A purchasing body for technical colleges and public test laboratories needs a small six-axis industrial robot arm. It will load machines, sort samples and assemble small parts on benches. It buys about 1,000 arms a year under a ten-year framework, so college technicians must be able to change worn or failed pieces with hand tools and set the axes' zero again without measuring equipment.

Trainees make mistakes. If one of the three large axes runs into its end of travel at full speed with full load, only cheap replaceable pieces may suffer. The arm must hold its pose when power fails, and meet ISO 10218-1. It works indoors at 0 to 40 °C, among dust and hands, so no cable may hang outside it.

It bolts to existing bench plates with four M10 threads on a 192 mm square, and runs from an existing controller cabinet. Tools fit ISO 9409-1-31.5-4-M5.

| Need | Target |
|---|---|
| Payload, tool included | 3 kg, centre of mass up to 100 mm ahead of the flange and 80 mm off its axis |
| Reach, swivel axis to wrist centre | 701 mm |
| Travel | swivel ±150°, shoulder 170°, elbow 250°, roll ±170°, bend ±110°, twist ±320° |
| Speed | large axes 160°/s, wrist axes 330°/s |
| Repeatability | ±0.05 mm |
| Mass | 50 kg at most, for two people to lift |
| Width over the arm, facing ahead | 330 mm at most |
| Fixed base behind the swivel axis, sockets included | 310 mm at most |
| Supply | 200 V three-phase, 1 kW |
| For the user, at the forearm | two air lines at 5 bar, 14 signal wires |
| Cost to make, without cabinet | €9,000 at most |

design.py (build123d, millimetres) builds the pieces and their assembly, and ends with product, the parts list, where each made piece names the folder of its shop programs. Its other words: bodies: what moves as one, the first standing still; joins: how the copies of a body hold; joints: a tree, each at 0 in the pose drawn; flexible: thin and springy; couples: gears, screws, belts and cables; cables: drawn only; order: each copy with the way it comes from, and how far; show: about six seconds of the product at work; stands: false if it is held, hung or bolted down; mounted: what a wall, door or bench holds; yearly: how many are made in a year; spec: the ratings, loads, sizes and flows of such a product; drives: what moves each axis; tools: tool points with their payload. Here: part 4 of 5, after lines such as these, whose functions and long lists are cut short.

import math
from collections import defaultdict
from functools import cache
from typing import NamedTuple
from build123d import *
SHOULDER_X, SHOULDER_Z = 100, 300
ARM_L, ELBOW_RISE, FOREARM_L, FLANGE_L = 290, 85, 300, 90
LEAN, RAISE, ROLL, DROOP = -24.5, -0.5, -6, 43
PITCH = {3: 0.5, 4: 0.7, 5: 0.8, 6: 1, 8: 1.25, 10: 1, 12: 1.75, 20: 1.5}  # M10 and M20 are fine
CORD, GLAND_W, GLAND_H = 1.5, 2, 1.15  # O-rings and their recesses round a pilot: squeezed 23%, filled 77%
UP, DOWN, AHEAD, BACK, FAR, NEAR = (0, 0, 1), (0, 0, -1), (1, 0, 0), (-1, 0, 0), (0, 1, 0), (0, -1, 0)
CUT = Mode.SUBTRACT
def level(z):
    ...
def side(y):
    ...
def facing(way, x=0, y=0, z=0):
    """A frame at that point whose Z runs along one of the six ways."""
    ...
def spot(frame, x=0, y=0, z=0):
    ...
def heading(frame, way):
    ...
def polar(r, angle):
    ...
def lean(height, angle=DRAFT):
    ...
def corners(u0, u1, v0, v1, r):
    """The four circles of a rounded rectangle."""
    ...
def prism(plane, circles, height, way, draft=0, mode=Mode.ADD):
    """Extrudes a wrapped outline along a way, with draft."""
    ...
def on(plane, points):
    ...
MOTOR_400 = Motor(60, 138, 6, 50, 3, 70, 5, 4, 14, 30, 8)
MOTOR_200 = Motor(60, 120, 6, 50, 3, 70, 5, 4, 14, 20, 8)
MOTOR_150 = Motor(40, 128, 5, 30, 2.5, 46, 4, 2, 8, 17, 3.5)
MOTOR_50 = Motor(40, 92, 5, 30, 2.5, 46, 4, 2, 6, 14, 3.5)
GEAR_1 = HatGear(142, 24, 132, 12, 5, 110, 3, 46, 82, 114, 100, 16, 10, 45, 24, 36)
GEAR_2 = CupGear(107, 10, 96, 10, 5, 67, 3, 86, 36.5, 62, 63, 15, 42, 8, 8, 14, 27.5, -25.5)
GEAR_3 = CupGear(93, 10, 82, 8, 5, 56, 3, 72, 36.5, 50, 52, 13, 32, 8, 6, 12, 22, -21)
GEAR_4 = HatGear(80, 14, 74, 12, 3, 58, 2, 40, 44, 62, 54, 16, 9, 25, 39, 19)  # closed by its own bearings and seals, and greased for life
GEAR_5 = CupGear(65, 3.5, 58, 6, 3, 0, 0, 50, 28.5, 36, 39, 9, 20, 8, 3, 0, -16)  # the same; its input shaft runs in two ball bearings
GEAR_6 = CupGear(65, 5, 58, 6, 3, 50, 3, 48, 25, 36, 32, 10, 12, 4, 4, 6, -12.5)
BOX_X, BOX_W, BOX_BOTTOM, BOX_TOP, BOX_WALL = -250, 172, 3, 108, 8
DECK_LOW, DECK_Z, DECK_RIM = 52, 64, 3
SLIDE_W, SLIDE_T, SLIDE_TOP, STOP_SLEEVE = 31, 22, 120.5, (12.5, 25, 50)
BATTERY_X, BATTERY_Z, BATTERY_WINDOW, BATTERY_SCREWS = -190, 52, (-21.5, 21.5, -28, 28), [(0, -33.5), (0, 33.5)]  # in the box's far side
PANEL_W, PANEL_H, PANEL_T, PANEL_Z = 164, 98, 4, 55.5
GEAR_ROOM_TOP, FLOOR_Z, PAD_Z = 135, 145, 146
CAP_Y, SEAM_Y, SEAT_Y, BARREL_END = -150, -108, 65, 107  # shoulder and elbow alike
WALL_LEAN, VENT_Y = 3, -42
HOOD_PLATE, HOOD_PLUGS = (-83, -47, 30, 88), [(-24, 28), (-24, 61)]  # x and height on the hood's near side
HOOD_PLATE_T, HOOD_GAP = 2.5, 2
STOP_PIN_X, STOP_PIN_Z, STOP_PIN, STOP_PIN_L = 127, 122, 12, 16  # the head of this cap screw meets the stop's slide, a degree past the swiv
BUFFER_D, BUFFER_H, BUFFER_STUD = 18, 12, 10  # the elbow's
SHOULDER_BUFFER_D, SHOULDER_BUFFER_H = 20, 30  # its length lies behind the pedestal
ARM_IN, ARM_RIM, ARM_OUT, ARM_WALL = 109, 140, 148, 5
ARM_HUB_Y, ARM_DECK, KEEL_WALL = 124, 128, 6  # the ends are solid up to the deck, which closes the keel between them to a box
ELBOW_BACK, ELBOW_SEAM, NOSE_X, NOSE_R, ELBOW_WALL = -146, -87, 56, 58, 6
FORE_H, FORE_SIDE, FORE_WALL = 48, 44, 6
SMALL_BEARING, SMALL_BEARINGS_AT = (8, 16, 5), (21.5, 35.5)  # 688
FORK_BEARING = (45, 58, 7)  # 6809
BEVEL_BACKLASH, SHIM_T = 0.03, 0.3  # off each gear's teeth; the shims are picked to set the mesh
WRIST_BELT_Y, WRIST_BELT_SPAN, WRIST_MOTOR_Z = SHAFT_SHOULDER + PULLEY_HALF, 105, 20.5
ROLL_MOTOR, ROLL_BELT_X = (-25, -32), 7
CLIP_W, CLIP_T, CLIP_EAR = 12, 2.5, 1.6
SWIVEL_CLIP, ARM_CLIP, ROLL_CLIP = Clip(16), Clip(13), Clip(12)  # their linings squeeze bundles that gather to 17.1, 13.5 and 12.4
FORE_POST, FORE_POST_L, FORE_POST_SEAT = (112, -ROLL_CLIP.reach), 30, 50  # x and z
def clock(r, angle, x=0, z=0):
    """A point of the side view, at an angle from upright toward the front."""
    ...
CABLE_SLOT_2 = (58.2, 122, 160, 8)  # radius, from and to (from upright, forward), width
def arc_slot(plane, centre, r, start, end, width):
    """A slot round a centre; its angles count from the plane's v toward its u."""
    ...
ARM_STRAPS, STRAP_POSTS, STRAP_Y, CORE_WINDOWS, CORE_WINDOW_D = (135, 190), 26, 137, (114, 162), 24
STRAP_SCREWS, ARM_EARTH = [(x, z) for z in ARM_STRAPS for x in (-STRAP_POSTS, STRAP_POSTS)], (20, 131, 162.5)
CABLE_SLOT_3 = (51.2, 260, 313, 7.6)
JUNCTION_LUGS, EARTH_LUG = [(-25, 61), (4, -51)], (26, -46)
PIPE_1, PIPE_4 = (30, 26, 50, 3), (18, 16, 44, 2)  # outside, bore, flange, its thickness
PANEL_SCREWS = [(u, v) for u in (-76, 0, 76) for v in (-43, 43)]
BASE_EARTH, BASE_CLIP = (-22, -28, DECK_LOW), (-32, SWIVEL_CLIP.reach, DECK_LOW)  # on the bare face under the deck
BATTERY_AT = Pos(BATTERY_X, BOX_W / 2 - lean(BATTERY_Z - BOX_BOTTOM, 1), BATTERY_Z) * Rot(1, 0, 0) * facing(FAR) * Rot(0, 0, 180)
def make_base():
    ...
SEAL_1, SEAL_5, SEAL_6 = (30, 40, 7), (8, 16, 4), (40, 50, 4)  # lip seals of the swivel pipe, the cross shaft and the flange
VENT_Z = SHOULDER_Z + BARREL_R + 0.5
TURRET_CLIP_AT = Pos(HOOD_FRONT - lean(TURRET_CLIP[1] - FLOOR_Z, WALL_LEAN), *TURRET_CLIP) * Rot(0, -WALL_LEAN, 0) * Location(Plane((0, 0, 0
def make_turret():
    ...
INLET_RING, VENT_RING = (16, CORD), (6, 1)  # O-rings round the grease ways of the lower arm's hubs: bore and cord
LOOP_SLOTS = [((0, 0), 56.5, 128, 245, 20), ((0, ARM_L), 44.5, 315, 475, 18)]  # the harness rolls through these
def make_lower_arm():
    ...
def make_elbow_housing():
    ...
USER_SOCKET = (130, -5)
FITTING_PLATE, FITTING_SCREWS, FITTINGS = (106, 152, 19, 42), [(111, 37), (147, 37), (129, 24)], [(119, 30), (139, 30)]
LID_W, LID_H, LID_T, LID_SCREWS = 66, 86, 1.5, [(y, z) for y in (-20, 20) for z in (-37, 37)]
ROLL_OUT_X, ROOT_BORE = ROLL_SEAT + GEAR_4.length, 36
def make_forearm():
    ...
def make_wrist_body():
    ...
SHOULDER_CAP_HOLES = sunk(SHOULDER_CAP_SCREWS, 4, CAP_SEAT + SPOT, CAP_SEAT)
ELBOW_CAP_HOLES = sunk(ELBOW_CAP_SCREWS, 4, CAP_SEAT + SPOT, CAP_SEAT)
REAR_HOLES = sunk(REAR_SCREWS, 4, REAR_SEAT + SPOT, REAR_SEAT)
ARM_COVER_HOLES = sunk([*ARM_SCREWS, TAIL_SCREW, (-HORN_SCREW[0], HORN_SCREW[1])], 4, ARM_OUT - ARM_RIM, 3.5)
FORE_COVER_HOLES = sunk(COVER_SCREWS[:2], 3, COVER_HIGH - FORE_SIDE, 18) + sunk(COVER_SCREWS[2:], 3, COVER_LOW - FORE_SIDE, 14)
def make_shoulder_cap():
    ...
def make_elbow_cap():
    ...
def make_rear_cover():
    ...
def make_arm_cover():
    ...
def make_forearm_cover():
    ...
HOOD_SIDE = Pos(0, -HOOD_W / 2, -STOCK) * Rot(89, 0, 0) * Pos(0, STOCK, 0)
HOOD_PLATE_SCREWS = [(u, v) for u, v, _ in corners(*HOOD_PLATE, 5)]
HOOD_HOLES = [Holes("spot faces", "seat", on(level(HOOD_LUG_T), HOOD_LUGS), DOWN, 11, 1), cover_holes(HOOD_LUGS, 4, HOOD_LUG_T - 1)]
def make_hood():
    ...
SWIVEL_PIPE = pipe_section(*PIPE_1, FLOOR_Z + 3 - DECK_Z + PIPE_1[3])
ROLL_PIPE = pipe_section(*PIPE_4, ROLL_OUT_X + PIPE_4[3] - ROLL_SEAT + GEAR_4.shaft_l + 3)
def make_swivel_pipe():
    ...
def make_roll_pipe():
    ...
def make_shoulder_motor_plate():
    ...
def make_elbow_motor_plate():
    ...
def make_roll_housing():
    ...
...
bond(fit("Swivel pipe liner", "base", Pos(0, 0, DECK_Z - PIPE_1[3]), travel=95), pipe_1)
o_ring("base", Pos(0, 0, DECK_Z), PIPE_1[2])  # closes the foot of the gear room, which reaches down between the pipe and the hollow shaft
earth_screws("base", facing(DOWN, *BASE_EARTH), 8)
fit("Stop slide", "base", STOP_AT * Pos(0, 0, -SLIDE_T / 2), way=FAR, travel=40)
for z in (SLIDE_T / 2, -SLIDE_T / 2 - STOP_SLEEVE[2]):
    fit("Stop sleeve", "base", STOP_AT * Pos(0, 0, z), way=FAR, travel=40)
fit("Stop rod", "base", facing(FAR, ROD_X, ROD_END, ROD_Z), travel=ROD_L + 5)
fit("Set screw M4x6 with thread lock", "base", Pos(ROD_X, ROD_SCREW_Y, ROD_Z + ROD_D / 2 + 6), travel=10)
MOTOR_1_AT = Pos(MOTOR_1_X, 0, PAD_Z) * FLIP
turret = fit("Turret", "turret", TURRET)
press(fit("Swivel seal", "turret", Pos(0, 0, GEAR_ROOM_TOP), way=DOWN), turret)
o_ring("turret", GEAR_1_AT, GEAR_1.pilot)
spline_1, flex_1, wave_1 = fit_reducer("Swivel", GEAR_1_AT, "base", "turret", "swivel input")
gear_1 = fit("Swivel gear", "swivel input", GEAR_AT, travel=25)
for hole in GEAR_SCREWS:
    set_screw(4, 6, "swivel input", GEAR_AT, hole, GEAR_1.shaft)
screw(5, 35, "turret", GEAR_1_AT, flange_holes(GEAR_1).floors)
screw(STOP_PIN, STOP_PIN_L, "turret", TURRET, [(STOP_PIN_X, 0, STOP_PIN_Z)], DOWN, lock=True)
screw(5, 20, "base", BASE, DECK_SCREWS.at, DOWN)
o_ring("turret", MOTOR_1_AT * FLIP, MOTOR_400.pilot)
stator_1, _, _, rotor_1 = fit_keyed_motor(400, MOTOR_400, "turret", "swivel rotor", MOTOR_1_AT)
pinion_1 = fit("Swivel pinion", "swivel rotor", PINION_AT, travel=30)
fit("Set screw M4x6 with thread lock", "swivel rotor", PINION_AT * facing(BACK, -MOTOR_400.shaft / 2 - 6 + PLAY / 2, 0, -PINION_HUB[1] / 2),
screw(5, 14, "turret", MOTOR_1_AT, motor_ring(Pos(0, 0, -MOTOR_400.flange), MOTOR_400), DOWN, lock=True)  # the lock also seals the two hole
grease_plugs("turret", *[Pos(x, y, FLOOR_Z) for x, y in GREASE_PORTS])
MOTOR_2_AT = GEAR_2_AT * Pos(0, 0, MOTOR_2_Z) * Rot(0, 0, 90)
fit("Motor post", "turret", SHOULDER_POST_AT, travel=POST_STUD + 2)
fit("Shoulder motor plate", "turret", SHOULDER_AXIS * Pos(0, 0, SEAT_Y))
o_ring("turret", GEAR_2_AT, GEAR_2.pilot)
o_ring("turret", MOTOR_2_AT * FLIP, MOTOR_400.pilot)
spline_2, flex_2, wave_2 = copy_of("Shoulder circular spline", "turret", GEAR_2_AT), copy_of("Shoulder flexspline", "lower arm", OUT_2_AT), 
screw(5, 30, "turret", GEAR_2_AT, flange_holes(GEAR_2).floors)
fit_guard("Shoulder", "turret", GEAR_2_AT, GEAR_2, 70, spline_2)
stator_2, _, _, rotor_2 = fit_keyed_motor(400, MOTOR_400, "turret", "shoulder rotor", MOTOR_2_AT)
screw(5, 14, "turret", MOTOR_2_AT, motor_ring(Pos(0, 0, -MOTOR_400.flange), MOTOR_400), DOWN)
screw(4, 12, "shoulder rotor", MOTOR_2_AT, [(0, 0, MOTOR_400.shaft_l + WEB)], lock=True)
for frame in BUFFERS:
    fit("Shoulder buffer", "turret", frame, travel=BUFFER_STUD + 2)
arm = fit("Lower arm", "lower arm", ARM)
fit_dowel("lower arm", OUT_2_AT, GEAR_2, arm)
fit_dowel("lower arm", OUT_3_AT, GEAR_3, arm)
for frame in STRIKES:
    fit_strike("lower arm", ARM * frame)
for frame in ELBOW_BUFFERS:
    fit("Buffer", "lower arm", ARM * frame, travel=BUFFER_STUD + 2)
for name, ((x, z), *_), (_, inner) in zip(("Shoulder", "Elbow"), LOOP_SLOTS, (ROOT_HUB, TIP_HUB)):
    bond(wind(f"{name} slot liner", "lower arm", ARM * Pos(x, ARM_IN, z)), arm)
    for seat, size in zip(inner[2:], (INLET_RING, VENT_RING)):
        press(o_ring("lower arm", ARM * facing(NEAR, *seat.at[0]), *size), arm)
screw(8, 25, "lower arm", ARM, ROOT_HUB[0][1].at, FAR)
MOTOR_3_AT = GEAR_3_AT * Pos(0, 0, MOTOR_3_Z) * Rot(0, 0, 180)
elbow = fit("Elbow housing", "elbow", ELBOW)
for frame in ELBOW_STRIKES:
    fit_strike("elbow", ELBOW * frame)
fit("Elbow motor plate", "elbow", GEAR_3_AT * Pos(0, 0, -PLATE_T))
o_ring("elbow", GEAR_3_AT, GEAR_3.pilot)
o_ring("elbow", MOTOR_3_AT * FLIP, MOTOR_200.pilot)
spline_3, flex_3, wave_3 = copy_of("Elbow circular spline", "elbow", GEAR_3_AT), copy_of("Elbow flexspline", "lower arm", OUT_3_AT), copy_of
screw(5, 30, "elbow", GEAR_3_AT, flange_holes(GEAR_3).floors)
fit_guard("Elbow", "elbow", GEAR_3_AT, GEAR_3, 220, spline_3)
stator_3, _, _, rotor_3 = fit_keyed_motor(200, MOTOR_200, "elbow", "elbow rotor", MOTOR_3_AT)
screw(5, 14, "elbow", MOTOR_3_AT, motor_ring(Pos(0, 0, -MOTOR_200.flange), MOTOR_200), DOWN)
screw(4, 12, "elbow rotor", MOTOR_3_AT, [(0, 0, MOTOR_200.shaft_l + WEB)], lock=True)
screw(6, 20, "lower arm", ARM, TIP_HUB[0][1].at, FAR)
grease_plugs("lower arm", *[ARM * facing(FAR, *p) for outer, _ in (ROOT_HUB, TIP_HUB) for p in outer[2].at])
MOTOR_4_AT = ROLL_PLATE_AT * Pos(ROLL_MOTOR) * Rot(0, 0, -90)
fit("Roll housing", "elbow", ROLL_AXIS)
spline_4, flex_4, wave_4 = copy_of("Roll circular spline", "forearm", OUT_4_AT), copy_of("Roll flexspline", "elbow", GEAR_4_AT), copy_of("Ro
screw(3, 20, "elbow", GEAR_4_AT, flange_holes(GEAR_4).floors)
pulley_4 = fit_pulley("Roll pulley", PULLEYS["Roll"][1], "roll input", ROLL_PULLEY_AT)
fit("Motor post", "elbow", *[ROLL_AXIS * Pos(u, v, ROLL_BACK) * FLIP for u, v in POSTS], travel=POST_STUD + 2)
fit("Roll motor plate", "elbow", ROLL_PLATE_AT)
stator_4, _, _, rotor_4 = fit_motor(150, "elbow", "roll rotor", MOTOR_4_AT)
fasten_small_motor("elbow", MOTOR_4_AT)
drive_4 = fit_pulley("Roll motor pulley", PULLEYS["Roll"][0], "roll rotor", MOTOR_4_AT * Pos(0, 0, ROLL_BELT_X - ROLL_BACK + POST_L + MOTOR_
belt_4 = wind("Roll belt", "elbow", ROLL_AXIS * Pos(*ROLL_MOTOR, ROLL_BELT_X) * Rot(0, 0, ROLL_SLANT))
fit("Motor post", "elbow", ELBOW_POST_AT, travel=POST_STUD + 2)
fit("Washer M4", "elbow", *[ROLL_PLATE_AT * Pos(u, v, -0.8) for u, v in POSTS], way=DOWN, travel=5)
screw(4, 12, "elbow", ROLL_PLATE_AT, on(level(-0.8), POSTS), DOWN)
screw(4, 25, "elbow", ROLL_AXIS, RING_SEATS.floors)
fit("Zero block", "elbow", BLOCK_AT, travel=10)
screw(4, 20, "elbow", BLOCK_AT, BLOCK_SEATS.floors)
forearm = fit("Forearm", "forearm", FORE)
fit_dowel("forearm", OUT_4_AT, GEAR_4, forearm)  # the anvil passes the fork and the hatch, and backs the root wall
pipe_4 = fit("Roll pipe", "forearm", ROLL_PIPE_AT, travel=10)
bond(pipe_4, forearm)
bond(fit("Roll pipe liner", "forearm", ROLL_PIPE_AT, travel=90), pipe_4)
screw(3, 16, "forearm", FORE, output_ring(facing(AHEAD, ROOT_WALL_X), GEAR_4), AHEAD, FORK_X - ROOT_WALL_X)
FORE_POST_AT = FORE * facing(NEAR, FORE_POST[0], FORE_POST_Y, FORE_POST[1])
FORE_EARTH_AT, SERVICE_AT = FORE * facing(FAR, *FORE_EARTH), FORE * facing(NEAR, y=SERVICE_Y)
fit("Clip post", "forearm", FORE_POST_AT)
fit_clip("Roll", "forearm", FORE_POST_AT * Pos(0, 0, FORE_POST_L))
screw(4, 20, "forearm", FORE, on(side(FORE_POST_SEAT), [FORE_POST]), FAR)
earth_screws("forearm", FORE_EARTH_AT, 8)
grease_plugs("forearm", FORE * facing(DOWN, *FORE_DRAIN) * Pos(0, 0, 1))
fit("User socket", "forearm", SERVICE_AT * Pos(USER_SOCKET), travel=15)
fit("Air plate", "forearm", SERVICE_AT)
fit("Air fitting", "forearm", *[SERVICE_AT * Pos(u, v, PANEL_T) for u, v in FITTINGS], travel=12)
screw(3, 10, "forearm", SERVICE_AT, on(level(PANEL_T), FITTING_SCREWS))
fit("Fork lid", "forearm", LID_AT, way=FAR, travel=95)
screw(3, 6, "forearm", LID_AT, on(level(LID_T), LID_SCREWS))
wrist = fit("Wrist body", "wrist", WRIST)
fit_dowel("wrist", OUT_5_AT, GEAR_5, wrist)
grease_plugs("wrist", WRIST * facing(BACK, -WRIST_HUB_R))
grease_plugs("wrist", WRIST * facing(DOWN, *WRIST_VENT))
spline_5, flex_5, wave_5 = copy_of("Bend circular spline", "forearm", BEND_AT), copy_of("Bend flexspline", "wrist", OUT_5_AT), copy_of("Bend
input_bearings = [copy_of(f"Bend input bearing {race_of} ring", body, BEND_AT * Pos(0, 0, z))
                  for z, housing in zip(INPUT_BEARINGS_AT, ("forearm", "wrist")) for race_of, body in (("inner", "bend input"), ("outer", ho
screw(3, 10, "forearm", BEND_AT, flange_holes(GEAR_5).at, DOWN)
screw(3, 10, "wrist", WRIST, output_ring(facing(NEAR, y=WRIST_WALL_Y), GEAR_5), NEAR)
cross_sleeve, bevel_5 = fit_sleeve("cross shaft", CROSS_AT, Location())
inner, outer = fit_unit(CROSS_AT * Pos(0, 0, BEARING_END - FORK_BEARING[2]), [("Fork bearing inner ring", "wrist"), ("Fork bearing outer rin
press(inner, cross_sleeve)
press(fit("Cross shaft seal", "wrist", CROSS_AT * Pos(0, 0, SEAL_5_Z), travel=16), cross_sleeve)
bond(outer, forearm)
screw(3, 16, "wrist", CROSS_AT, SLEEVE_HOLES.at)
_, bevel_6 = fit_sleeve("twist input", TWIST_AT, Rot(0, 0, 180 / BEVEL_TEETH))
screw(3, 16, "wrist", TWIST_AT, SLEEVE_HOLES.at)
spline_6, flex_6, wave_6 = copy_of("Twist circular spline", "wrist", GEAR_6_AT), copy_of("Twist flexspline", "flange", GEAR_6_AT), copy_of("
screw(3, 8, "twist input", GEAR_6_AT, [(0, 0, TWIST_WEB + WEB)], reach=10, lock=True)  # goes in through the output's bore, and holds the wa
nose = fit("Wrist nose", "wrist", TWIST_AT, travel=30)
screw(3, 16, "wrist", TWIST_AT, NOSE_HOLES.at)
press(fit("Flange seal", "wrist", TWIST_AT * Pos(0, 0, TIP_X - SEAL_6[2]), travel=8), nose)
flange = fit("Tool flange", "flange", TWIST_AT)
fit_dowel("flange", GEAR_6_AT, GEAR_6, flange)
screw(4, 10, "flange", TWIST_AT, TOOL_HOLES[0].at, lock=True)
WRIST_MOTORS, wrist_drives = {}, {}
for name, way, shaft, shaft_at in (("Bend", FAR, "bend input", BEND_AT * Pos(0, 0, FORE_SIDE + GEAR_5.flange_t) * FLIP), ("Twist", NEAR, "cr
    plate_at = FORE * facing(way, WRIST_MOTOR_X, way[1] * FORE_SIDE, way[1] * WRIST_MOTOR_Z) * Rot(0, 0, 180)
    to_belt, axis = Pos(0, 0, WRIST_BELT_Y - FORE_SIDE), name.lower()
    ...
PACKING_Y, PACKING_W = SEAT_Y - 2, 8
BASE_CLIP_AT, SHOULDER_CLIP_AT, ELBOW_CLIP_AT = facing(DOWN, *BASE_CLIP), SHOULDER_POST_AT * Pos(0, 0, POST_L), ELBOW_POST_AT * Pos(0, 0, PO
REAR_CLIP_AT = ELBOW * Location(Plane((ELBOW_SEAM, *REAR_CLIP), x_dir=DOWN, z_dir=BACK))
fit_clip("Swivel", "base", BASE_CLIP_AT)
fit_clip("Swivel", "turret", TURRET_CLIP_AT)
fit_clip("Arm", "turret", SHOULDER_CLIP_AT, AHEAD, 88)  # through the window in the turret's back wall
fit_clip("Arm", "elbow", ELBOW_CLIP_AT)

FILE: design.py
fit_clip("Roll", "elbow", REAR_CLIP_AT)
press(wind("Shoulder packing", "turret", facing(NEAR, SHOULDER_X, PACKING_Y, SHOULDER_Z)), turret)
press(wind("Elbow packing", "elbow", ELBOW * facing(NEAR, y=PACKING_Y)), elbow)
ELBOW_EARTH_AT = ELBOW * facing(NEAR, EARTH_LUG[0], SEAM_Y, EARTH_LUG[1])
earth_screws("elbow", ELBOW_EARTH_AT, 10, tags=2)
for way in (FAR, NEAR):
    cover_at = FORE * facing(way, y=way[1] * FORE_SIDE)
    fit("Forearm cover", "forearm", cover_at, travel=20)
    screw(3, 25, "forearm", cover_at, FORE_COVER_HOLES[0].floors)
    screw(3, 20, "forearm", cover_at, FORE_COVER_HOLES[2].floors)
REAR_AT = ELBOW * facing(BACK, ELBOW_SEAM) * Rot(0, 0, 180)
fit("Rear cover", "elbow", REAR_AT, travel=20)
screw(4, 16, "elbow", REAR_AT, REAR_HOLES[0].floors)
ELBOW_CAP_AT = ELBOW * facing(NEAR, y=SEAM_Y)
aside()
junction = fit("Junction plate", "elbow", ELBOW_CAP_AT)
for name, coupler in (("User", USER_COUPLER), ("Power", POWER_COUPLER), ("Signal", SIGNAL_COUPLER)):
    joins.append([fit(f"{name} coupler", "elbow", ELBOW_CAP_AT * Pos(coupler.x, coupler.z, LID_T), travel=20), junction, "snap"])
bring("junction", ELBOW_CAP_AT, UP, 25)
screw(4, 10, "elbow", ELBOW_CAP_AT, on(level(LID_T), JUNCTION_LUGS))
fit("Elbow cap", "elbow", ELBOW_CAP_AT, travel=20)
screw(4, 25, "elbow", ELBOW_CAP_AT, ELBOW_CAP_HOLES[0].floors)
ARM_COVER_AT = ARM * facing(FAR, y=ARM_RIM) * Rot(0, 0, 180)
for z in ARM_STRAPS:
    bond(fit("Strap pad", "lower arm", ARM * facing(FAR, 0, ARM_DECK, z), travel=10), arm)
    pad_at = ARM * facing(NEAR, 0, STRAP_Y, z)
    aside()
    bond(fit("Harness strap", "lower arm", pad_at * FLIP), fit("Strap pad", "lower arm", pad_at, travel=8))
    bring(f"strap at {z}", pad_at, DOWN, 12)
screw(4, 8, "lower arm", ARM, on(side(STRAP_Y + LID_T), STRAP_SCREWS), FAR)
earth_screws("lower arm", ARM * facing(FAR, *ARM_EARTH), 8, tags=2)
fit("Arm cover", "lower arm", ARM_COVER_AT, travel=20)
screw(4, 12, "lower arm", ARM_COVER_AT, ARM_COVER_HOLES[0].floors)
SHOULDER_CAP_AT = facing(NEAR, SHOULDER_X, SEAM_Y, SHOULDER_Z)
fit("Shoulder cap", "turret", SHOULDER_CAP_AT, travel=20)
screw(4, 25, "turret", SHOULDER_CAP_AT, SHOULDER_CAP_HOLES[0].floors)
fit("Vent plug", "turret", Pos(SHOULDER_X, VENT_Y, VENT_Z), travel=10)
HOOD_AT = Pos(0, 0, FLOOR_Z)
aside()
bond(fit("Hood", "turret", HOOD_AT), fit("Hood gasket", "turret", HOOD_AT, way=AHEAD, travel=5))
fit("Hood plate", "turret", HOOD_AT * HOOD_SIDE, travel=10)
screw(3, 6, "turret", HOOD_AT * HOOD_SIDE, on(level(HOOD_PLATE_T), HOOD_PLATE_SCREWS))
fit("Blanking plug", "turret", *[HOOD_AT * HOOD_SIDE * Pos(p) for p in HOOD_PLUGS], travel=10)
bring("hood", HOOD_AT, (-lean(1, WALL_LEAN + 0.5), 0, 1), 150)
screw(4, 12, "turret", HOOD_AT, HOOD_HOLES[0].floors)
PANEL_AT = facing(BACK, BOX_X, 0, PANEL_Z) * Rot(0, 0, 180)
PANEL_FACE = PANEL_AT * Pos(0, 0, PANEL_T)
aside()
fit("Connector panel", "base", PANEL_AT)
fit("Panel socket", "base", *[PANEL_FACE * Pos(p) for p in (SIGNAL_IN, USER_IN)], travel=20)
fit("Power socket", "base", PANEL_FACE * Pos(POWER_IN), travel=20)
screw(3, 6, "base", PANEL_FACE, on(level(3), SOCKET_SCREWS))
fit("Air fitting", "base", *[PANEL_FACE * Pos(p) for p in AIR_INLETS], travel=12)
BAR_AT = PANEL_AT * Pos(0, EARTH_BAR_V) * FLIP
fit("Earth bar", "base", BAR_AT, travel=10)
screw(4, 10, "base", BAR_AT, on(level(BAR_T), BAR_SCREWS))
earth_screws("base", BAR_AT * Pos(0, 0, BAR_T), 6, BAR_WAYS)
bring("panel", PANEL_AT, UP, 25)
screw(4, 10, "base", PANEL_FACE, on(level(0), PANEL_SCREWS))
BOARD_AT = BATTERY_AT * Pos(0, BOARD_V, -BOARD_GAP) * Rot(0, 180, 0)
PACK_AT = BATTERY_AT * Pos(0, PACK_V) * Rot(0, 180, 0)
aside()
fit("Battery plate", "base", BATTERY_AT)
fit("Board spacer", "base", *[BOARD_AT * Pos(u, v, -BOARD_GAP) for u, v in BOARD_HOLES], travel=5)
fit("Battery board", "base", BOARD_AT, travel=10)
screw(3, 10, "base", BOARD_AT, on(level(BOARD_T), BOARD_HOLES))
fit("Battery pack", "base", PACK_AT, travel=25)
screw(3, 8, "base", PACK_AT, on(level(-PANEL_T), PACK_SCREWS), DOWN)
bring("battery", BATTERY_AT, UP, PACK_H + 10)
screw(3, 10, "base", BATTERY_AT, on(level(PANEL_T), BATTERY_SCREWS))

# ================================================================ Harness
# No line has a jacket. Each is a bundle of loose, fine-stranded 600 V ETFE cores in a greased braided sleeve, so every core bends and twists by itself.
# 0.15 mm2 cores are 0.8 across, 0.2 mm2 0.9, 0.35 mm2 1.1, 0.75 mm2 1.5. The rolling loops keep 15 core diameters of radius: the earth's five cores have R18.
# Every encoder line has a braided screen, which has a pole of its own in the signal socket and the signal coupler, and ends on its encoder's plug.
POWER, SIGNAL, AIR, EARTH = "black rubber", "grey plastic", "#3070c0 plastic", "#70a020 plastic"
FRAMES = {"base": BASE, "turret": TURRET, "lower arm": ARM, "elbow": ELBOW, "forearm": FORE}
WIDEST_BEND, PACKING_SQUEEZE, PAD_T = 60, 1.3, 4
STRAP_BED = (ARM_DECK + STRAP_Y) / 2


class Lane(NamedTuple):
    """One line of the harness: its place (u, v) in the clips of the swivel, the shoulder and the roll;
    (angle, radius) at the shoulder and at the elbow, the y of its loops' two legs, and its x under the straps."""

    d: float
    finish: str
    swivel: tuple = ()
    arm: tuple = ()
    roll: tuple = ()
    shoulder: tuple = ()
    elbow: tuple = ()
    legs: tuple = ()
    strap: float = 0


POWER_TRUNK = Lane(6, POWER, (-3.4, -4.3), (1.7, -3.3), (), (160, 60), (270, 41.5), (95, 140.5), 9)  # 4 x 0.35 and 20 x 0.2: four motors, each with its earth and its brake
MAIN_EARTH = Lane(3, EARTH, (-6.5, -0.2), (-1.3, 0), (-3.6, -2.4), (155.2, 60), (264.5, 41.5), (99.7, 135.8), 15.5)  # 5 x 0.35
AIR_1 = Lane(4, AIR, (-5.4, 3.6), (-3.6, -3.1), (2.4, 3.4), (151.5, 60), (260, 41.5), (103.4, 132.1), 3)  # polyurethane tube
SIGNAL_TRUNK = Lane(5.5, SIGNAL, (2.2, -5.3), (3.4, 2.2), (), (132, 53), (312, 48), (94.8, 140.7), -3)  # 24 x 0.15
USER_LINE = Lane(5, SIGNAL, (1.7, 1.2), (-1.6, 4), (-0.3, -0.2), (126.5, 53), (305.7, 48), (100.2, 135.3), -9.5)  # 16 x 0.2
AIR_2 = Lane(4, AIR, (-2.8, 0.6), (-4.7, 0.8), (4.2, -0.2), (121.7, 53), (300.3, 48), (104.9, 130.6), -15)
LANES = [POWER_TRUNK, MAIN_EARTH, AIR_1, SIGNAL_TRUNK, USER_LINE, AIR_2]
SWIVEL_POWER, SHOULDER_POWER = Lane(5, POWER, (-1.5, 5.8)), Lane(5, POWER, (5.8, -1.5))  # 4 x 0.75 and 2 x 0.2
SWIVEL_SIGNAL, SHOULDER_SIGNAL, ELBOW_SIGNAL = Lane(4, SIGNAL, (3, 5.8)), Lane(4, SIGNAL, (5.8, 3)), Lane(4, SIGNAL)  # 6 x 0.2
ELBOW_POWER = Lane(4, POWER)  # 4 x 0.35 and 2 x 0.2
ROLL_POWER, BEND_POWER, TWIST_POWER = Lane(3.5, POWER), Lane(3.5, POWER, roll=(-0.8, -4.4)), Lane(3.5, POWER, roll=(-3.9, 2.1))  # 6 x 0.2
ROLL_SIGNAL, BEND_SIGNAL, TWIST_SIGNAL = Lane(3.5, SIGNAL), Lane(3.5, SIGNAL, roll=(2.6, -3.6)), Lane(3.5, SIGNAL, roll=(-1.2, 4.3))  # 6 x 0.15
EARTH_WIRE, EARTH_CORES_D = Lane(3, EARTH), 2  # 1.5 mm2; the earth cores of a power lead


class Span(NamedTuple):
    """A free length between two runs. It leaves the one and meets the other straight, over these reaches, and rounds the corners between, which stand in its body's frame."""

    out: float
    into: float
    corners: tuple


def span(out, into, *corners):
    return Span(out, into, corners)


def rounded(points):
    """Points and directions along a polyline whose corners are rounded as widely as its legs allow."""
    points = [Vector(p) for p in points]
    legs = [b - a for a, b in zip(points, points[1:])]
    ways = [leg.normalized() for leg in legs]
    turns = [0, *[(a - b).length / (a + b).length for a, b in zip(ways, ways[1:])], 0]
    radii = [min(leg.length / (a + b + 1e-9), WIDEST_BEND) for leg, a, b in zip(legs, turns, turns[1:])]
    line = [(points[0], ways[0])]
    for corner, a, b, turn, r in zip(points[1:], ways, ways[1:], turns[1:], map(min, radii, radii[1:])):
        if turn > 0.3:
            line += [(corner - a * r * turn, a), (corner + (b - a).normalized() * r * (math.hypot(1, turn) - 1), (a + b).normalized()), (corner + b * r * turn, b)]
        else:
            line += [(corner - a * r * turn, a), (corner + b * r * turn, b)]
    line.append((points[-1], ways[-1]))
    return [here for here, onward in zip(line, line[1:]) if (onward[0] - here[0]).length > 1.5] + line[-1:]


def station(body, frame, point, way):
    return [[body, spot(frame, *point), heading(frame, tuple(way))]]


def lay(body, frame, *points):
    return [here for point, way in rounded(points) for here in station(body, frame, point, way)]


def coil(sides, frame, r, *points):
    """A run round a crosswise axis, by (angle, radius, y). It passes from the first body to the second at the face of the lower arm."""
    place = lambda p: Vector(spot(frame, clock(p.Y, math.degrees(p.X / r))[0], p.Z, clock(p.Y, math.degrees(p.X / r))[1]))
    line = rounded([(math.radians(angle) * r, radius, y) for angle, radius, y in points])
    dense = line[:1]
    for (a, way), (b, onward) in zip(line, line[1:]):
        steps = math.ceil((b - a).length / 25) if (way - onward).length < 1e-6 else 1
        dense += [(a + (b - a) * k / steps, onward) for k in range(1, steps + 1)]
    return [[sides[p.Z > ARM_IN], tuple(place(p)), tuple((place(p + way * 0.01) - place(p)).normalized())] for p, way in dense]


def route(*runs):
    """The stations of runs, and of the spans between them."""
    through = []
    for run, following in zip(runs, [*runs[1:], None]):
        if isinstance(run, Span):
            (body, start, way), (_, end, onward) = through[-1], following[0]
            between = [spot(FRAMES[body], *p) for p in run.corners]
            run = lay(body, BASE, start, Vector(start) + Vector(way) * run.out, *between, Vector(end) - Vector(onward) * run.into, end)[1:-1]
        through += run
    return through


def cable(line, *runs):
    """The first and the last run both lead away from their terminals. A run that is a function is taken by the line in its own lane."""
    *runs, last = [run(line) if callable(run) else run for run in runs]
    return {"d": line.d, "finish": line.finish, "through": route(*runs, [[body, point, tuple(-Vector(way))] for body, point, way in last[::-1]])}


def gripped(body, frame, clip, way=1):
    """The middle of a bundle in a clip."""
    return lay(body, frame, clip.centre(-way * CLIP_W / 2), clip.centre(way * CLIP_W / 2))


def bundled(place, frame, middle):
    """One line of a bundle, which has that place in the bundle's last clip, and lies beside its middle without a twist."""
    off, way, line = Vector(heading(frame, (0, *place))), Vector(middle[-1][2]), []
    for body, point, before in middle[::-1]:
        off -= (way + Vector(before)) * off.dot(Vector(before)) / (1 + way.dot(Vector(before)))
        way = Vector(before)
        line.append([body, tuple(Vector(point) + off), before])
    return line[::-1]


FORE_CLIP_AT = FORE_POST_AT * Pos(0, 0, FORE_POST_L)
SWIVEL_BUNDLE = route(gripped("base", BASE_CLIP_AT, SWIVEL_CLIP), span(11, 11), station("base", BASE, (0, 0, DECK_Z + 3.5), UP),
                      station("turret", TURRET, (0, 0, FLOOR_Z + 5), UP), span(12, 12), gripped("turret", TURRET_CLIP_AT, SWIVEL_CLIP, -1))
ROLL_BUNDLE = route(station("elbow", ELBOW, (-90, 0, 18), polar(1, 101.5) + (0,)), span(11, 10), gripped("elbow", REAR_CLIP_AT, ROLL_CLIP, -1), span(20, 36),
                    station("elbow", ELBOW, (-8, 0, ELBOW_RISE), AHEAD), station("forearm", FORE, (ROLL_OUT_X, 0, 0), AHEAD), gripped("forearm", FORE_CLIP_AT, ROLL_CLIP))


def up_the_swivel(line):
    """It twists over the 170 between the clip under the deck and the clip on the turret's wall."""
    return bundled(line.swivel, TURRET_CLIP_AT, SWIVEL_BUNDLE)


def shoulder_clip(line):
    return bundled(line.arm, SHOULDER_CLIP_AT, gripped("turret", SHOULDER_CLIP_AT, ARM_CLIP, -1))

def shoulder_loop(line):
    """Through the turret's bulkhead and into the lower arm, with a rolling loop round the shoulder reducer."""
    (start, r), (low, high), slot = line.shoulder, line.legs, CABLE_SLOT_2[0]
    start, bend = start - LEAN, 212 + math.degrees((high - low) / 2 / r)
    return coil(("turret", "lower arm"), ARM, r, (start, slot, 52), (start, slot, SEAT_Y), (start, max(r, slot), low), *[(start + 42, r, low)] * (r < 55), (bend, r, low), (bend, r, high), (62, r, high))


def strap(k):
    return lambda line: lay("lower arm", ARM, *[(line.strap, STRAP_BED, ARM_STRAPS[k] + dz) for dz in (-6, 6)])


def elbow_loop(line):
    """Into the elbow housing, with a second loop round the elbow reducer."""
    (end, r), (low, high), slot = line.elbow, line.legs, CABLE_SLOT_3[0]
    end, bend = end - RAISE, 410 + math.degrees((high - low) / 2 / r)
    return coil(("elbow", "lower arm"), ARM * Pos(0, 0, ARM_L), r, (250, r, high), (bend, r, high), (bend, r, low), (end + 40, r, low), (end, slot + (slot - r) / 4, low), (end, slot, SEAT_Y + 7), (end, slot, 52))


def elbow_clip(line):
    return bundled((-line.arm[1], -line.arm[0]), ELBOW_CLIP_AT, gripped("elbow", ELBOW_CLIP_AT, ARM_CLIP, -1))


def along_the_roll(line):
    """It twists over the 230 between the clip at the back of the elbow housing and the clip in the forearm."""
    return bundled(line.roll, FORE_CLIP_AT, ROLL_BUNDLE)


def panel(outlet, du=0, dv=0, depth=SOCKET_BACK):
    return lay("base", PANEL_FACE, *[(outlet[0] + du, outlet[1] + dv, -depth - reach) for reach in (0, TAIL_REACH)])


def plug(body, frame, motor, socket, way):
    """A motor's power (0) or encoder (1) socket, entered from that way of the motor."""
    y, z = stations(motor)[2][socket]
    return station(body, frame, (motor.square / 2 + (1 + way[0]) * motor.socket / 2, y, z + way[2] * 4), way)


def inside(coupler, z):
    return station("elbow", ELBOW, (coupler.x, SEAM_Y - LID_T + coupler.inside, z), FAR)


def outside(coupler, z):
    """From the cap's side of a coupler, round the edge of the junction plate and back into the housing."""
    turn = CAP_Y + 9
    return lay("elbow", ELBOW, (coupler.x, SEAM_Y - LID_T - coupler.outside, z), (coupler.x, turn, z), (RETURN_X, turn, z), (RETURN_X, SEAM_Y + 4, z))


def tag(body, frame, angle):
    return station(body, frame, (*polar(4, angle), 1.6), (*polar(1, angle), 0))


def bar(way):
    return tag("base", BAR_AT * Pos(*BAR_WAYS[way], BAR_T), 90)


def with_earth(way, lead):
    """A power lead and its earth cores. These come from a way of the earth bar, not from the socket, and run on inside the lead's sleeve to its far end."""
    sleeve = lead["through"][1:]
    x, y, z = sleeve[0][1]
    return lead, {"d": EARTH_CORES_D, "finish": EARTH, "through": route(bar(way), span(7, 6, (x - 18, y, z + 18)), sleeve)}


def barb(k):
    return lay("forearm", SERVICE_AT, *[(*FITTINGS[k], PANEL_T - BARB_L - reach) for reach in (0, 10)])


def battery_lead(u, finish):
    v = BOARD_V + BOARD_PLUGS["J1"][1]
    return cable(Lane(1.4, finish), station("base", BATTERY_AT, (u, PACK_V + PACK_T / 2, -30), FAR), span(v - PACK_V - PACK_T / 2, 12), station("base", BATTERY_AT, (u, v, -BOARD_GAP - BOARD_T), DOWN))


def packing(slot, lines):
    """Foam tape round the lines (angle, d), at the size it is wound to; the layers are drawn as one body"""
    r, start, end, width = slot
    with BuildPart() as foam:
        extrude(arc_slot(level(0), (0, 0), r, start, end, width + 2 * PACKING_SQUEEZE), PACKING_W, dir=UP)
        for angle, d in lines:
            prism(level(0), [(*clock(r, angle), d / 2)], PACKING_W, UP, mode=CUT)
    return foam.part


@cache
def make_shoulder_packing():
    return packing(CABLE_SLOT_2, [(line.shoulder[0], line.d) for line in LANES])


@cache
def make_elbow_packing():
    return packing(CABLE_SLOT_3, [(line.elbow[0], line.d) for line in LANES])


@cache
def make_strap_pad():
    """Two of them hold the lines between them, and are dented by each, the earth too."""
    with BuildPart() as pad:
        prism(level(0), corners(-19, 19, -6, 6, 0.5), PAD_T, UP)
        for line in LANES:
            prism(side(-7), [(line.strap, STRAP_BED - ARM_DECK, line.d / 2)], 14, FAR, mode=CUT)
    return pad.part


RETURN_X, TAIL_REACH = -6, 30
BOARD_PLUGS = {"J1": (8, -9), "J2": (-8, -9), "J3": (-8, 3)}
ARM_EARTH_AT = ARM * facing(FAR, *ARM_EARTH)

# Supply, all from the controller's cabinet, where the breaker and fuses, the six servo amplifiers, the brake outputs and the two-channel stop circuit are.
# The stop button opens the contactor ahead of the amplifiers and drops the brake rail, so that all brakes close.
#   200 V three-phase, 1 kVA: amplifiers 1 to 6 -> power socket (26 contacts of 13 A: 18 phases, 6 brakes, their return and earth)
#     swivel and shoulder motors, 400 W, 8.5 A peak: a lead each, 4 x 0.75 and 2 x 0.2 mm2
#     elbow motor, 200 W, 5.8 A peak, on 0.35 mm2; roll motor, 150 W, 4.5 A peak, and bend and twist motors, 50 W, 2.1 A peak, on 0.2 mm2:
#     power trunk -> power coupler (24 poles: 12 phases, 8 brake wires, 4 earths) -> a lead each
#   24 V 2 A: brake outputs 1 to 6 -> power socket -> a pair in each motor's power lead; the six returns are crimped to one wire behind the socket
#   5 V 1 A and serial data: encoder inputs 1 to 6 -> signal socket (17 contacts: 12 data, 5 V, 0 V, screen) -> swivel and shoulder leads,
#     and signal trunk -> signal coupler (28 poles: 6 and the screen for each of four encoders) -> a screened lead each
#   3.6 V: battery pack -> battery board (a diode bars charging, 100 ohms hold a short to 33 mA) -> signal socket -> the encoders' turn counters
#     1 mA at most, while the axes are turned with the cabinet off: 7200 h from the pack. At rest the six draw about 0.12 mA, and the pack is changed every three years.
#   24 V 2 A, user's: user socket on the panel -> 16 wires -> user coupler -> user socket on the forearm
#   Earth: the power socket's earth contact -> one wire of 1.5 mm2 -> the earth bar, which is screwed to bare metal of the panel. Each of its six ways has one tag:
#     that wire; the base; the swivel motor and the shoulder motor, which earth the turret too; the trunk's four cores, for the other four motors;
#     and the main earth, 1.75 mm2 and 0.03 ohm to its far end -> the lower arm -> the elbow housing -> the forearm. So the upper arm is earthed by two separate lines.
#   Air, 5 bar: two inlets on the panel -> two 4 mm tubes -> two fittings on the forearm
cables = [
    *with_earth(1, cable(SWIVEL_POWER, panel(POWER_IN, -12, 5), span(35, 17, (-126, 1, 50)), up_the_swivel, span(5, 14), plug("turret", MOTOR_1_AT, MOTOR_400, 0, AHEAD))),
    *with_earth(2, cable(POWER_TRUNK, panel(POWER_IN, -3, 5), span(40, 94), up_the_swivel, span(22, 29), shoulder_clip, span(19, 15), shoulder_loop, span(10, 7), strap(0),
                         strap(1), span(14, 23), elbow_loop, span(10, 7, (-43, 30, 14)), elbow_clip, span(39, 2), inside(POWER_COUPLER, 22))),
    *with_earth(3, cable(SHOULDER_POWER, panel(POWER_IN, 6, 5), span(72, 88), up_the_swivel, span(27, 21, (77, -19, 234)), plug("turret", MOTOR_2_AT, MOTOR_400, 0, AHEAD))),
    cable(SWIVEL_SIGNAL, panel(SIGNAL_IN, 7, 4), span(25, 61, (-150, 25, 66), (-107, 1, 45)), up_the_swivel, span(7, 26), plug("turret", MOTOR_1_AT, MOTOR_400, 1, AHEAD)),
    cable(SHOULDER_SIGNAL, panel(SIGNAL_IN, 7, -4), span(25, 31, (-149, 50, 44), (-103, -27, 49)), up_the_swivel, span(27, 17, (43, -26, 235)), plug("turret", MOTOR_2_AT, MOTOR_400, 1, AHEAD)),
    cable(SIGNAL_TRUNK, panel(SIGNAL_IN, 0, -6), span(8, 20, (-92, -1, 26)), up_the_swivel, span(27, 24), shoulder_clip, span(16, 8, (129, 13, 248)), shoulder_loop, span(39, 7), strap(0),
          strap(1), span(21, 40), elbow_loop, span(11, 6), elbow_clip, span(3, 5), inside(SIGNAL_COUPLER, 24)),
    cable(USER_LINE, panel(USER_IN), span(28, 83), up_the_swivel, span(33, 2), shoulder_clip, span(21, 10, (125, 15, 256)), shoulder_loop, span(11, 10), strap(0),
          strap(1), span(5, 10), elbow_loop, span(5, 8), elbow_clip, span(42, 4), inside(USER_COUPLER, 17)),
    cable(AIR_1, panel(AIR_INLETS[0], depth=BARB_L), span(21, 88), up_the_swivel, span(5, 65), shoulder_clip, span(7, 45), shoulder_loop, span(49, 10), strap(0),
          strap(1), span(13, 29), elbow_loop, span(20, 9), elbow_clip, span(37, 26), along_the_roll, span(7, 10, (148, -13, 21)), barb(0)),
    cable(AIR_2, panel(AIR_INLETS[1], depth=BARB_L), span(28, 93), up_the_swivel, span(35, 3), shoulder_clip, span(7, 10, (120, 15, 263)), shoulder_loop, span(2, 18), strap(0),
          strap(1), span(5, 40), elbow_loop, span(4, 9), elbow_clip, span(36, 33), along_the_roll, span(3, 6, (142, 0, 10)), barb(1)),
    cable(MAIN_EARTH, bar(0), span(11, 76, (-203, 19, 57)), up_the_swivel, span(32, 2), shoulder_clip, span(30, 20), shoulder_loop, span(2, 3), strap(0), span(4, 6), tag("lower arm", ARM_EARTH_AT, 90)),
    cable(MAIN_EARTH, tag("lower arm", ARM_EARTH_AT, 270), span(6, 4), strap(1), span(12, 3), elbow_loop, span(13, 9), elbow_clip, span(40, 21, (-20, -66, 38), (8, -94, -14)), tag("elbow", ELBOW_EARTH_AT, 90)),
    cable(MAIN_EARTH, tag("elbow", ELBOW_EARTH_AT, 125), span(23, 6, (-19, -95, -9), (-52, -34, 3)), along_the_roll, span(4, 27, (168, 19, -28)), tag("forearm", FORE_EARTH_AT, 90)),
    cable(ELBOW_POWER, outside(POWER_COUPLER, -9), span(5, 26), plug("elbow", MOTOR_3_AT, MOTOR_200, 0, DOWN)),
    cable(ELBOW_SIGNAL, outside(SIGNAL_COUPLER, 17), span(5, 5), plug("elbow", MOTOR_3_AT, MOTOR_200, 1, DOWN)),
    cable(ROLL_POWER, outside(POWER_COUPLER, 36), span(5, 5), plug("elbow", MOTOR_4_AT, MOTOR_150, 0, UP)),
    cable(ROLL_SIGNAL, outside(SIGNAL_COUPLER, 31), span(5, 6, (-57, -4, 13)), plug("elbow", MOTOR_4_AT, MOTOR_150, 1, UP)),
    cable(BEND_POWER, outside(POWER_COUPLER, -4.7), span(7, 6, (-39, -57, -6)), along_the_roll, span(16, 4, (134, 38, -3), (154, 37, 18)), plug("forearm", WRIST_MOTORS["bend"], MOTOR_50, 0, UP)),
    cable(BEND_SIGNAL, outside(SIGNAL_COUPLER, 12.7), span(8, 25, (-58, -49, 13)), along_the_roll, span(18, 5, (135, 49, 48)), plug("forearm", WRIST_MOTORS["bend"], MOTOR_50, 1, UP)),
    cable(TWIST_POWER, outside(POWER_COUPLER, -0.7), span(8, 6, (-45, -56, 12)), along_the_roll, span(23, 15, (132, 16, 22), (153, 4, 26)), plug("forearm", WRIST_MOTORS["twist"], MOTOR_50, 0, UP)),
    cable(TWIST_SIGNAL, outside(SIGNAL_COUPLER, 8.7), span(13, 12, (-47, -49, 6)), along_the_roll, span(19, 6, (133, -43, -53)), plug("forearm", WRIST_MOTORS["twist"], MOTOR_50, 1, UP)),
    cable(USER_LINE, outside(USER_COUPLER, 4), span(18, 10, (-45, -43, 7)), along_the_roll, span(6, 7, (146, -14, 5)), station("forearm", SERVICE_AT, (*USER_SOCKET, -USER_SHANK), DOWN)),
    cable(EARTH_WIRE, station("base", PANEL_FACE, (POWER_IN[0] + 14, POWER_IN[1] - 4, -SOCKET_BACK), DOWN), span(10, 8, (-226, -14, 65)), bar(4)),
    cable(EARTH_WIRE, bar(5), span(10, 5, (-170, -25, 50), (-127, -26, 43), (-53, -29, 31)), tag("base", facing(DOWN, *BASE_EARTH), 180)),
    battery_lead(-9, "#b02020 plastic"),
    battery_lead(-7, POWER),
    cable(Lane(2, POWER), station("base", BOARD_AT, (*BOARD_PLUGS["J3"], BOARD_T), UP), span(8, 2), station("base", PANEL_FACE, (SIGNAL_IN[0] - 7, SIGNAL_IN[1], -SOCKET_BACK), DOWN)),
]

if __name__ == "__main__":
    assembly = Compound(children=[
        places["Base"][0] * make_base(),  # Base-1
        places["Turret"][0] * make_turret(),  # Turret-1
        places["Hood"][0] * make_hood(),  # Hood-1
        places["Shoulder cap"][0] * make_shoulder_cap(),  # Shoulder cap-1
        places["Lower arm"][0] * make_lower_arm(),  # Lower arm-1
        places["Arm cover"][0] * make_arm_cover(),  # Arm cover-1
        places["Elbow housing"][0] * make_elbow_housing(),  # Elbow housing-1
        places["Elbow cap"][0] * make_elbow_cap(),  # Elbow cap-1
        places["Rear cover"][0] * make_rear_cover(),  # Rear cover-1
        places["Forearm"][0] * make_forearm(),  # Forearm-1
        *[place * make_forearm_cover() for place in places["Forearm cover"]],  # Forearm cover
        places["Wrist body"][0] * make_wrist_body(),  # Wrist body-1
        places["Wrist nose"][0] * make_wrist_nose(),  # Wrist nose-1
        places["Roll housing"][0] * make_roll_housing(),  # Roll housing-1
        places["Zero block"][0] * make_zero_block(),  # Zero block-1
        places["Stop slide"][0] * make_stop_slide(),  # Stop slide-1
        places["Shoulder motor plate"][0] * make_shoulder_motor_plate(),  # Shoulder motor plate-1
        places["Elbow motor plate"][0] * make_elbow_motor_plate(),  # Elbow motor plate-1
        places["Swivel pipe"][0] * make_swivel_pipe(),  # Swivel pipe-1
        places["Roll pipe"][0] * make_roll_pipe(),  # Roll pipe-1
        *[place * make_bevel_sleeve() for place in places["Bevel sleeve"]],  # Bevel sleeve
        *[place * make_bevel_shaft() for place in places["Bevel shaft"]],  # Bevel shaft
        places["Tool flange"][0] * make_tool_flange(),  # Tool flange-1
        places["Swivel gear"][0] * make_swivel_gear(),  # Swivel gear-1
        places["Swivel pinion"][0] * make_swivel_pinion(),  # Swivel pinion-1
        places["Connector panel"][0] * make_connector_panel(),  # Connector panel-1
        places["Battery plate"][0] * make_battery_plate(),  # Battery plate-1
        places["Hood plate"][0] * make_hood_plate(),  # Hood plate-1
        places["Air plate"][0] * make_air_plate(),  # Air plate-1
        places["Fork lid"][0] * make_fork_lid(),  # Fork lid-1
        *[place * make_strike_plate() for place in places["Strike plate"]],  # Strike plate
        *[place * make_harness_strap() for place in places["Harness strap"]],  # Harness strap
        places["Junction plate"][0] * make_junction_plate(),  # Junction plate-1
        *[place * make_wrist_motor_plate() for place in places["Wrist motor plate"]],  # Wrist motor plate
        places["Roll motor plate"][0] * make_roll_motor_plate(),  # Roll motor plate-1
        places["Shoulder loop guard"][0] * make_shoulder_loop_guard(),  # Shoulder loop guard-1
        places["Elbow loop guard"][0] * make_elbow_loop_guard(),  # Elbow loop guard-1
        places["Battery board"][0] * make_battery_board(),  # Battery board-1
        *[place * make_stator(MOTOR_400) for place in places["Stator 400 W"]],  # Stator 400 W
        *[place * make_brake(MOTOR_400) for place in places["Brake 400 W"]],  # Brake 400 W
        *[place * make_encoder(MOTOR_400) for place in places["Encoder 400 W"]],  # Encoder 400 W
        *[place * make_rotor(MOTOR_400) for place in places["Rotor 400 W"]],  # Rotor 400 W
        places["Stator 200 W"][0] * make_stator(MOTOR_200),  # Stator 200 W-1
        places["Brake 200 W"][0] * make_brake(MOTOR_200),  # Brake 200 W-1
        places["Encoder 200 W"][0] * make_encoder(MOTOR_200),  # Encoder 200 W-1

        places["Rotor 200 W"][0] * make_rotor(MOTOR_200),  # Rotor 200 W-1
        places["Stator 150 W"][0] * make_stator(MOTOR_150),  # Stator 150 W-1
        places["Brake 150 W"][0] * make_brake(MOTOR_150),  # Brake 150 W-1
        places["Encoder 150 W"][0] * make_encoder(MOTOR_150),  # Encoder 150 W-1
        places["Rotor 150 W"][0] * make_rotor(MOTOR_150),  # Rotor 150 W-1
        *[place * make_stator(MOTOR_50) for place in places["Stator 50 W"]],  # Stator 50 W
        *[place * make_brake(MOTOR_50) for place in places["Brake 50 W"]],  # Brake 50 W
        *[place * make_encoder(MOTOR_50) for place in places["Encoder 50 W"]],  # Encoder 50 W
        *[place * make_rotor(MOTOR_50) for place in places["Rotor 50 W"]],  # Rotor 50 W
        places["Swivel circular spline"][0] * make_hat_spline(GEAR_1),  # Swivel circular spline-1
        places["Swivel flexspline"][0] * make_hat(GEAR_1),  # Swivel flexspline-1
        places["Swivel wave generator"][0] * make_hollow_wave(GEAR_1),  # Swivel wave generator-1
        places["Shoulder circular spline"][0] * make_cup_spline(GEAR_2),  # Shoulder circular spline-1
        places["Shoulder flexspline"][0] * make_cup(GEAR_2),  # Shoulder flexspline-1
        places["Shoulder wave generator"][0] * make_keyed_wave(GEAR_2, MOTOR_400, MOTOR_2_Z),  # Shoulder wave generator-1
        places["Elbow circular spline"][0] * make_cup_spline(GEAR_3),  # Elbow circular spline-1
        places["Elbow flexspline"][0] * make_cup(GEAR_3),  # Elbow flexspline-1
        places["Elbow wave generator"][0] * make_keyed_wave(GEAR_3, MOTOR_200, MOTOR_3_Z),  # Elbow wave generator-1
        places["Roll circular spline"][0] * make_hat_spline(GEAR_4),  # Roll circular spline-1
        places["Roll flexspline"][0] * make_hat(GEAR_4),  # Roll flexspline-1
        places["Roll wave generator"][0] * make_hollow_wave(GEAR_4),  # Roll wave generator-1
        places["Bend circular spline"][0] * make_cup_spline(GEAR_5),  # Bend circular spline-1
        places["Bend flexspline"][0] * make_cup(GEAR_5),  # Bend flexspline-1
        places["Bend wave generator"][0] * make_bend_wave(),  # Bend wave generator-1
        *[place * make_ring(SMALL_BEARING[0], 10.6, SMALL_BEARING[2]) for place in places["Bend input bearing inner ring"]],  # Bend input bearing inner ring
        *[place * make_ring(11, *SMALL_BEARING[1:]) for place in places["Bend input bearing outer ring"]],  # Bend input bearing outer ring
        places["Twist circular spline"][0] * make_cup_spline(GEAR_6),  # Twist circular spline-1
        places["Twist flexspline"][0] * make_cup(GEAR_6),  # Twist flexspline-1
        places["Twist wave generator"][0] * make_twist_wave(),  # Twist wave generator-1
        *[place * make_ring(SMALL_BEARING[0], 10.6, SMALL_BEARING[2]) for place in places["Shaft bearing inner ring"]],  # Shaft bearing inner ring
        *[place * make_ring(11, *SMALL_BEARING[1:]) for place in places["Shaft bearing outer ring"]],  # Shaft bearing outer ring
        places["Fork bearing inner ring"][0] * make_bearing_ring(FORK_BEARING, False),  # Fork bearing inner ring-1
        places["Fork bearing outer ring"][0] * make_bearing_ring(FORK_BEARING, True),  # Fork bearing outer ring-1
        places["Swivel seal"][0] * make_lip_seal(SEAL_1),  # Swivel seal-1
        places["Flange seal"][0] * make_lip_seal(SEAL_6),  # Flange seal-1
        places["Cross shaft seal"][0] * make_lip_seal(SEAL_5),  # Cross shaft seal-1
        places["O-ring 110x1.5"][0] * make_o_ring(GEAR_1.pilot, CORD),  # O-ring 110x1.5-1
        places["O-ring 67x1.5"][0] * make_o_ring(GEAR_2.pilot, CORD),  # O-ring 67x1.5-1
        places["O-ring 56x1.5"][0] * make_o_ring(GEAR_3.pilot, CORD),  # O-ring 56x1.5-1
        *[place * make_o_ring(MOTOR_400.pilot, CORD) for place in places["O-ring 50x1.5"]],  # O-ring 50x1.5
        *[place * make_o_ring(*INLET_RING) for place in places["O-ring 16x1.5"]],  # O-ring 16x1.5
        *[place * make_o_ring(*VENT_RING) for place in places["O-ring 6x1"]],  # O-ring 6x1
        places["Hood gasket"][0] * make_hood_gasket(),  # Hood gasket-1
        places["Roll motor pulley"][0] * make_pulley(PULLEYS["Roll"][0]),  # Roll motor pulley-1
        places["Roll pulley"][0] * make_pulley(PULLEYS["Roll"][1]),  # Roll pulley-1
        places["Bend motor pulley"][0] * make_pulley(PULLEYS["Bend"][0]),  # Bend motor pulley-1
        places["Bend pulley"][0] * make_pulley(PULLEYS["Bend"][1]),  # Bend pulley-1
        places["Twist motor pulley"][0] * make_pulley(PULLEYS["Twist"][0]),  # Twist motor pulley-1
        places["Twist pulley"][0] * make_pulley(PULLEYS["Twist"][1]),  # Twist pulley-1
        *[place * make_bevel_gear() for place in places["Bevel gear"]],  # Bevel gear
        *[place * make_ring(MOTOR_50.shaft, 12, SHIM_T) for place in places["Shim"]],  # Shim
        places["Roll belt"][0] * make_belt(math.hypot(*ROLL_MOTOR), *PULLEYS["Roll"]),  # Roll belt-1
        places["Bend belt"][0] * make_belt(WRIST_BELT_SPAN, *PULLEYS["Bend"]),  # Bend belt-1
        places["Twist belt"][0] * make_belt(WRIST_BELT_SPAN, *PULLEYS["Twist"]),  # Twist belt-1
        *[place * make_key() for place in places["Key"]],  # Key
        *[place * make_dowel() for place in places["Diamond pin"]],  # Diamond pin
        *[place * make_circlip() for place in places["Circlip"]],  # Circlip
        *[place * make_buffer(BUFFER_D, BUFFER_H) for place in places["Buffer"]],  # Buffer
        *[place * make_buffer(SHOULDER_BUFFER_D, SHOULDER_BUFFER_H) for place in places["Shoulder buffer"]],  # Shoulder buffer
        places["Stop rod"][0] * make_stop_rod(),  # Stop rod-1
        *[place * make_ring(*STOP_SLEEVE) for place in places["Stop sleeve"]],  # Stop sleeve
        places["Clip post"][0] * make_clip_post(),  # Clip post-1
        *[place * make_motor_post() for place in places["Motor post"]],  # Motor post
        *[place * make_ring(3.2, 6, BOARD_GAP) for place in places["Board spacer"]],  # Board spacer
        *[place * make_ring(4.3, 9, 0.8) for place in places["Washer M4"]],  # Washer M4
        *[place * make_ring(4.1, 7.6, SPRING_WASHER) for place in places["Spring washer M4"]],  # Spring washer M4
        places["Shoulder packing"][0] * make_shoulder_packing(),  # Shoulder packing-1
        places["Elbow packing"][0] * make_elbow_packing(),  # Elbow packing-1
        *[place * make_strap_pad() for place in places["Strap pad"]],  # Strap pad
        places["Shoulder slot liner"][0] * make_slot_liner(LOOP_SLOTS[0]),  # Shoulder slot liner-1
        places["Elbow slot liner"][0] * make_slot_liner(LOOP_SLOTS[1]),  # Elbow slot liner-1
        places["Swivel pipe liner"][0] * make_pipe_liner(PIPE_1[1], 1, SWIVEL_PIPE[0][-1][1]),  # Swivel pipe liner-1
        places["Roll pipe liner"][0] * make_pipe_liner(PIPE_4[1], LINER_T, ROLL_PIPE[0][-1][1]),  # Roll pipe liner-1
        *[place * make_harness_clip(SWIVEL_CLIP) for place in places["Swivel clip"]],  # Swivel clip
        *[place * make_harness_clip(ARM_CLIP) for place in places["Arm clip"]],  # Arm clip
        *[place * make_harness_clip(ROLL_CLIP) for place in places["Roll clip"]],  # Roll clip
        places["Earth bar"][0] * make_earth_bar(),  # Earth bar-1
        *[place * make_ring(4.3, 8, TAG_T) for place in places["Earth tag"]],  # Earth tag
        places["Vent plug"][0] * make_blanking_plug(),  # Vent plug-1
        *[place * make_blanking_plug() for place in places["Blanking plug"]],  # Blanking plug
        *[place * make_air_fitting() for place in places["Air fitting"]],  # Air fitting
        places["User socket"][0] * make_user_socket(),  # User socket-1
        *[place * make_panel_socket(SHELL_20) for place in places["Panel socket"]],  # Panel socket
        places["Power socket"][0] * make_panel_socket(SHELL_28),  # Power socket-1
        places["User coupler"][0] * make_coupler(USER_COUPLER),  # User coupler-1
        places["Power coupler"][0] * make_coupler(POWER_COUPLER),  # Power coupler-1
        places["Signal coupler"][0] * make_coupler(SIGNAL_COUPLER),  # Signal coupler-1
        places["Battery pack"][0] * make_battery_pack(),  # Battery pack-1
        *[place * make_screw(3, 6) for place in places["Screw M3x6"]],  # Screw M3x6
        *[place * make_screw(3, 8) for place in places["Screw M3x8"]],  # Screw M3x8
        places["Screw M3x8 with thread lock"][0] * make_screw(3, 8),  # Screw M3x8 with thread lock-1
        *[place * make_sunk_screw(3, 8) for place in places["Countersunk screw M3x8"]],  # Countersunk screw M3x8
        *[place * make_screw(3, 10) for place in places["Screw M3x10"]],  # Screw M3x10
        *[place * make_screw(3, 16) for place in places["Screw M3x16"]],  # Screw M3x16
        *[place * make_screw(3, 20) for place in places["Screw M3x20"]],  # Screw M3x20
        *[place * make_screw(3, 25) for place in places["Screw M3x25"]],  # Screw M3x25
        *[place * make_screw(4, 6) for place in places["Screw M4x6"]],  # Screw M4x6
        *[place * make_screw(4, 8) for place in places["Screw M4x8"]],  # Screw M4x8
        *[place * make_screw(4, 10) for place in places["Screw M4x10"]],  # Screw M4x10
        *[place * make_screw(4, 10) for place in places["Screw M4x10 with thread lock"]],  # Screw M4x10 with thread lock
        *[place * make_screw(4, 12) for place in places["Screw M4x12 with thread lock"]],  # Screw M4x12 with thread lock
        *[place * make_screw(4, 12) for place in places["Screw M4x12"]],  # Screw M4x12
        *[place * make_screw(4, 16) for place in places["Screw M4x16"]],  # Screw M4x16
        *[place * make_screw(4, 20) for place in places["Screw M4x20"]],  # Screw M4x20
        *[place * make_screw(4, 25) for place in places["Screw M4x25"]],  # Screw M4x25
        *[place * make_screw(5, 14) for place in places["Screw M5x14 with thread lock"]],  # Screw M5x14 with thread lock
        *[place * make_screw(5, 14) for place in places["Screw M5x14"]],  # Screw M5x14
        *[place * make_screw(5, 20) for place in places["Screw M5x20"]],  # Screw M5x20
        *[place * make_screw(5, 30) for place in places["Screw M5x30"]],  # Screw M5x30
        *[place * make_screw(5, 35) for place in places["Screw M5x35"]],  # Screw M5x35
        *[place * make_screw(6, 20) for place in places["Screw M6x20"]],  # Screw M6x20
        *[place * make_screw(8, 25) for place in places["Screw M8x25"]],  # Screw M8x25
        places["Screw M12x16 with thread lock"][0] * make_screw(STOP_PIN, STOP_PIN_L),  # Screw M12x16 with thread lock-1
        *[place * make_set_screw(3, 4) for place in places["Set screw M3x4 with thread lock"]],  # Set screw M3x4 with thread lock
        *[place * make_set_screw(3, 5) for place in places["Set screw M3x5 with thread lock"]],  # Set screw M3x5 with thread lock
        *[place * make_set_screw(4, 6) for place in places["Set screw M4x6 with thread lock"]],  # Set screw M4x6 with thread lock
        *[place * make_set_screw(6, 8) for place in places["Set screw M6x8 with thread sealant"]],  # Set screw M6x8 with thread sealant
    ])

# ================================================================ The product
A356, BAR, C45, CASE, SHEET = "aluminium A356", "aluminium 6061-T6", "steel C45", "case-hardening steel 16MnCr5", "steel DC01"
WHITE, GREY, ZINC = "#cfd1d2 paint", "#76767e paint", "zinc steel"


def made(folder, material, finish):
    return {"folder": folder, "material": material, "finish": finish}


def bought(name, material, finish, grams, threads=()):
    return {"bought": name, "material": material, "finish": finish, "grams": grams, **({"threads": list(threads)} if threads else {})}


def tapped(holes):
    return [{"male": False, "d": holes.d, "pitch": PITCH[holes.d], "from": a, "to": b} for a, b in zip(holes.at, holes.floors)]


def shank(d, length):
    return [{"male": True, "d": d, "pitch": PITCH[d], "from": [0, 0, 0], "to": [0, 0, -length]}]
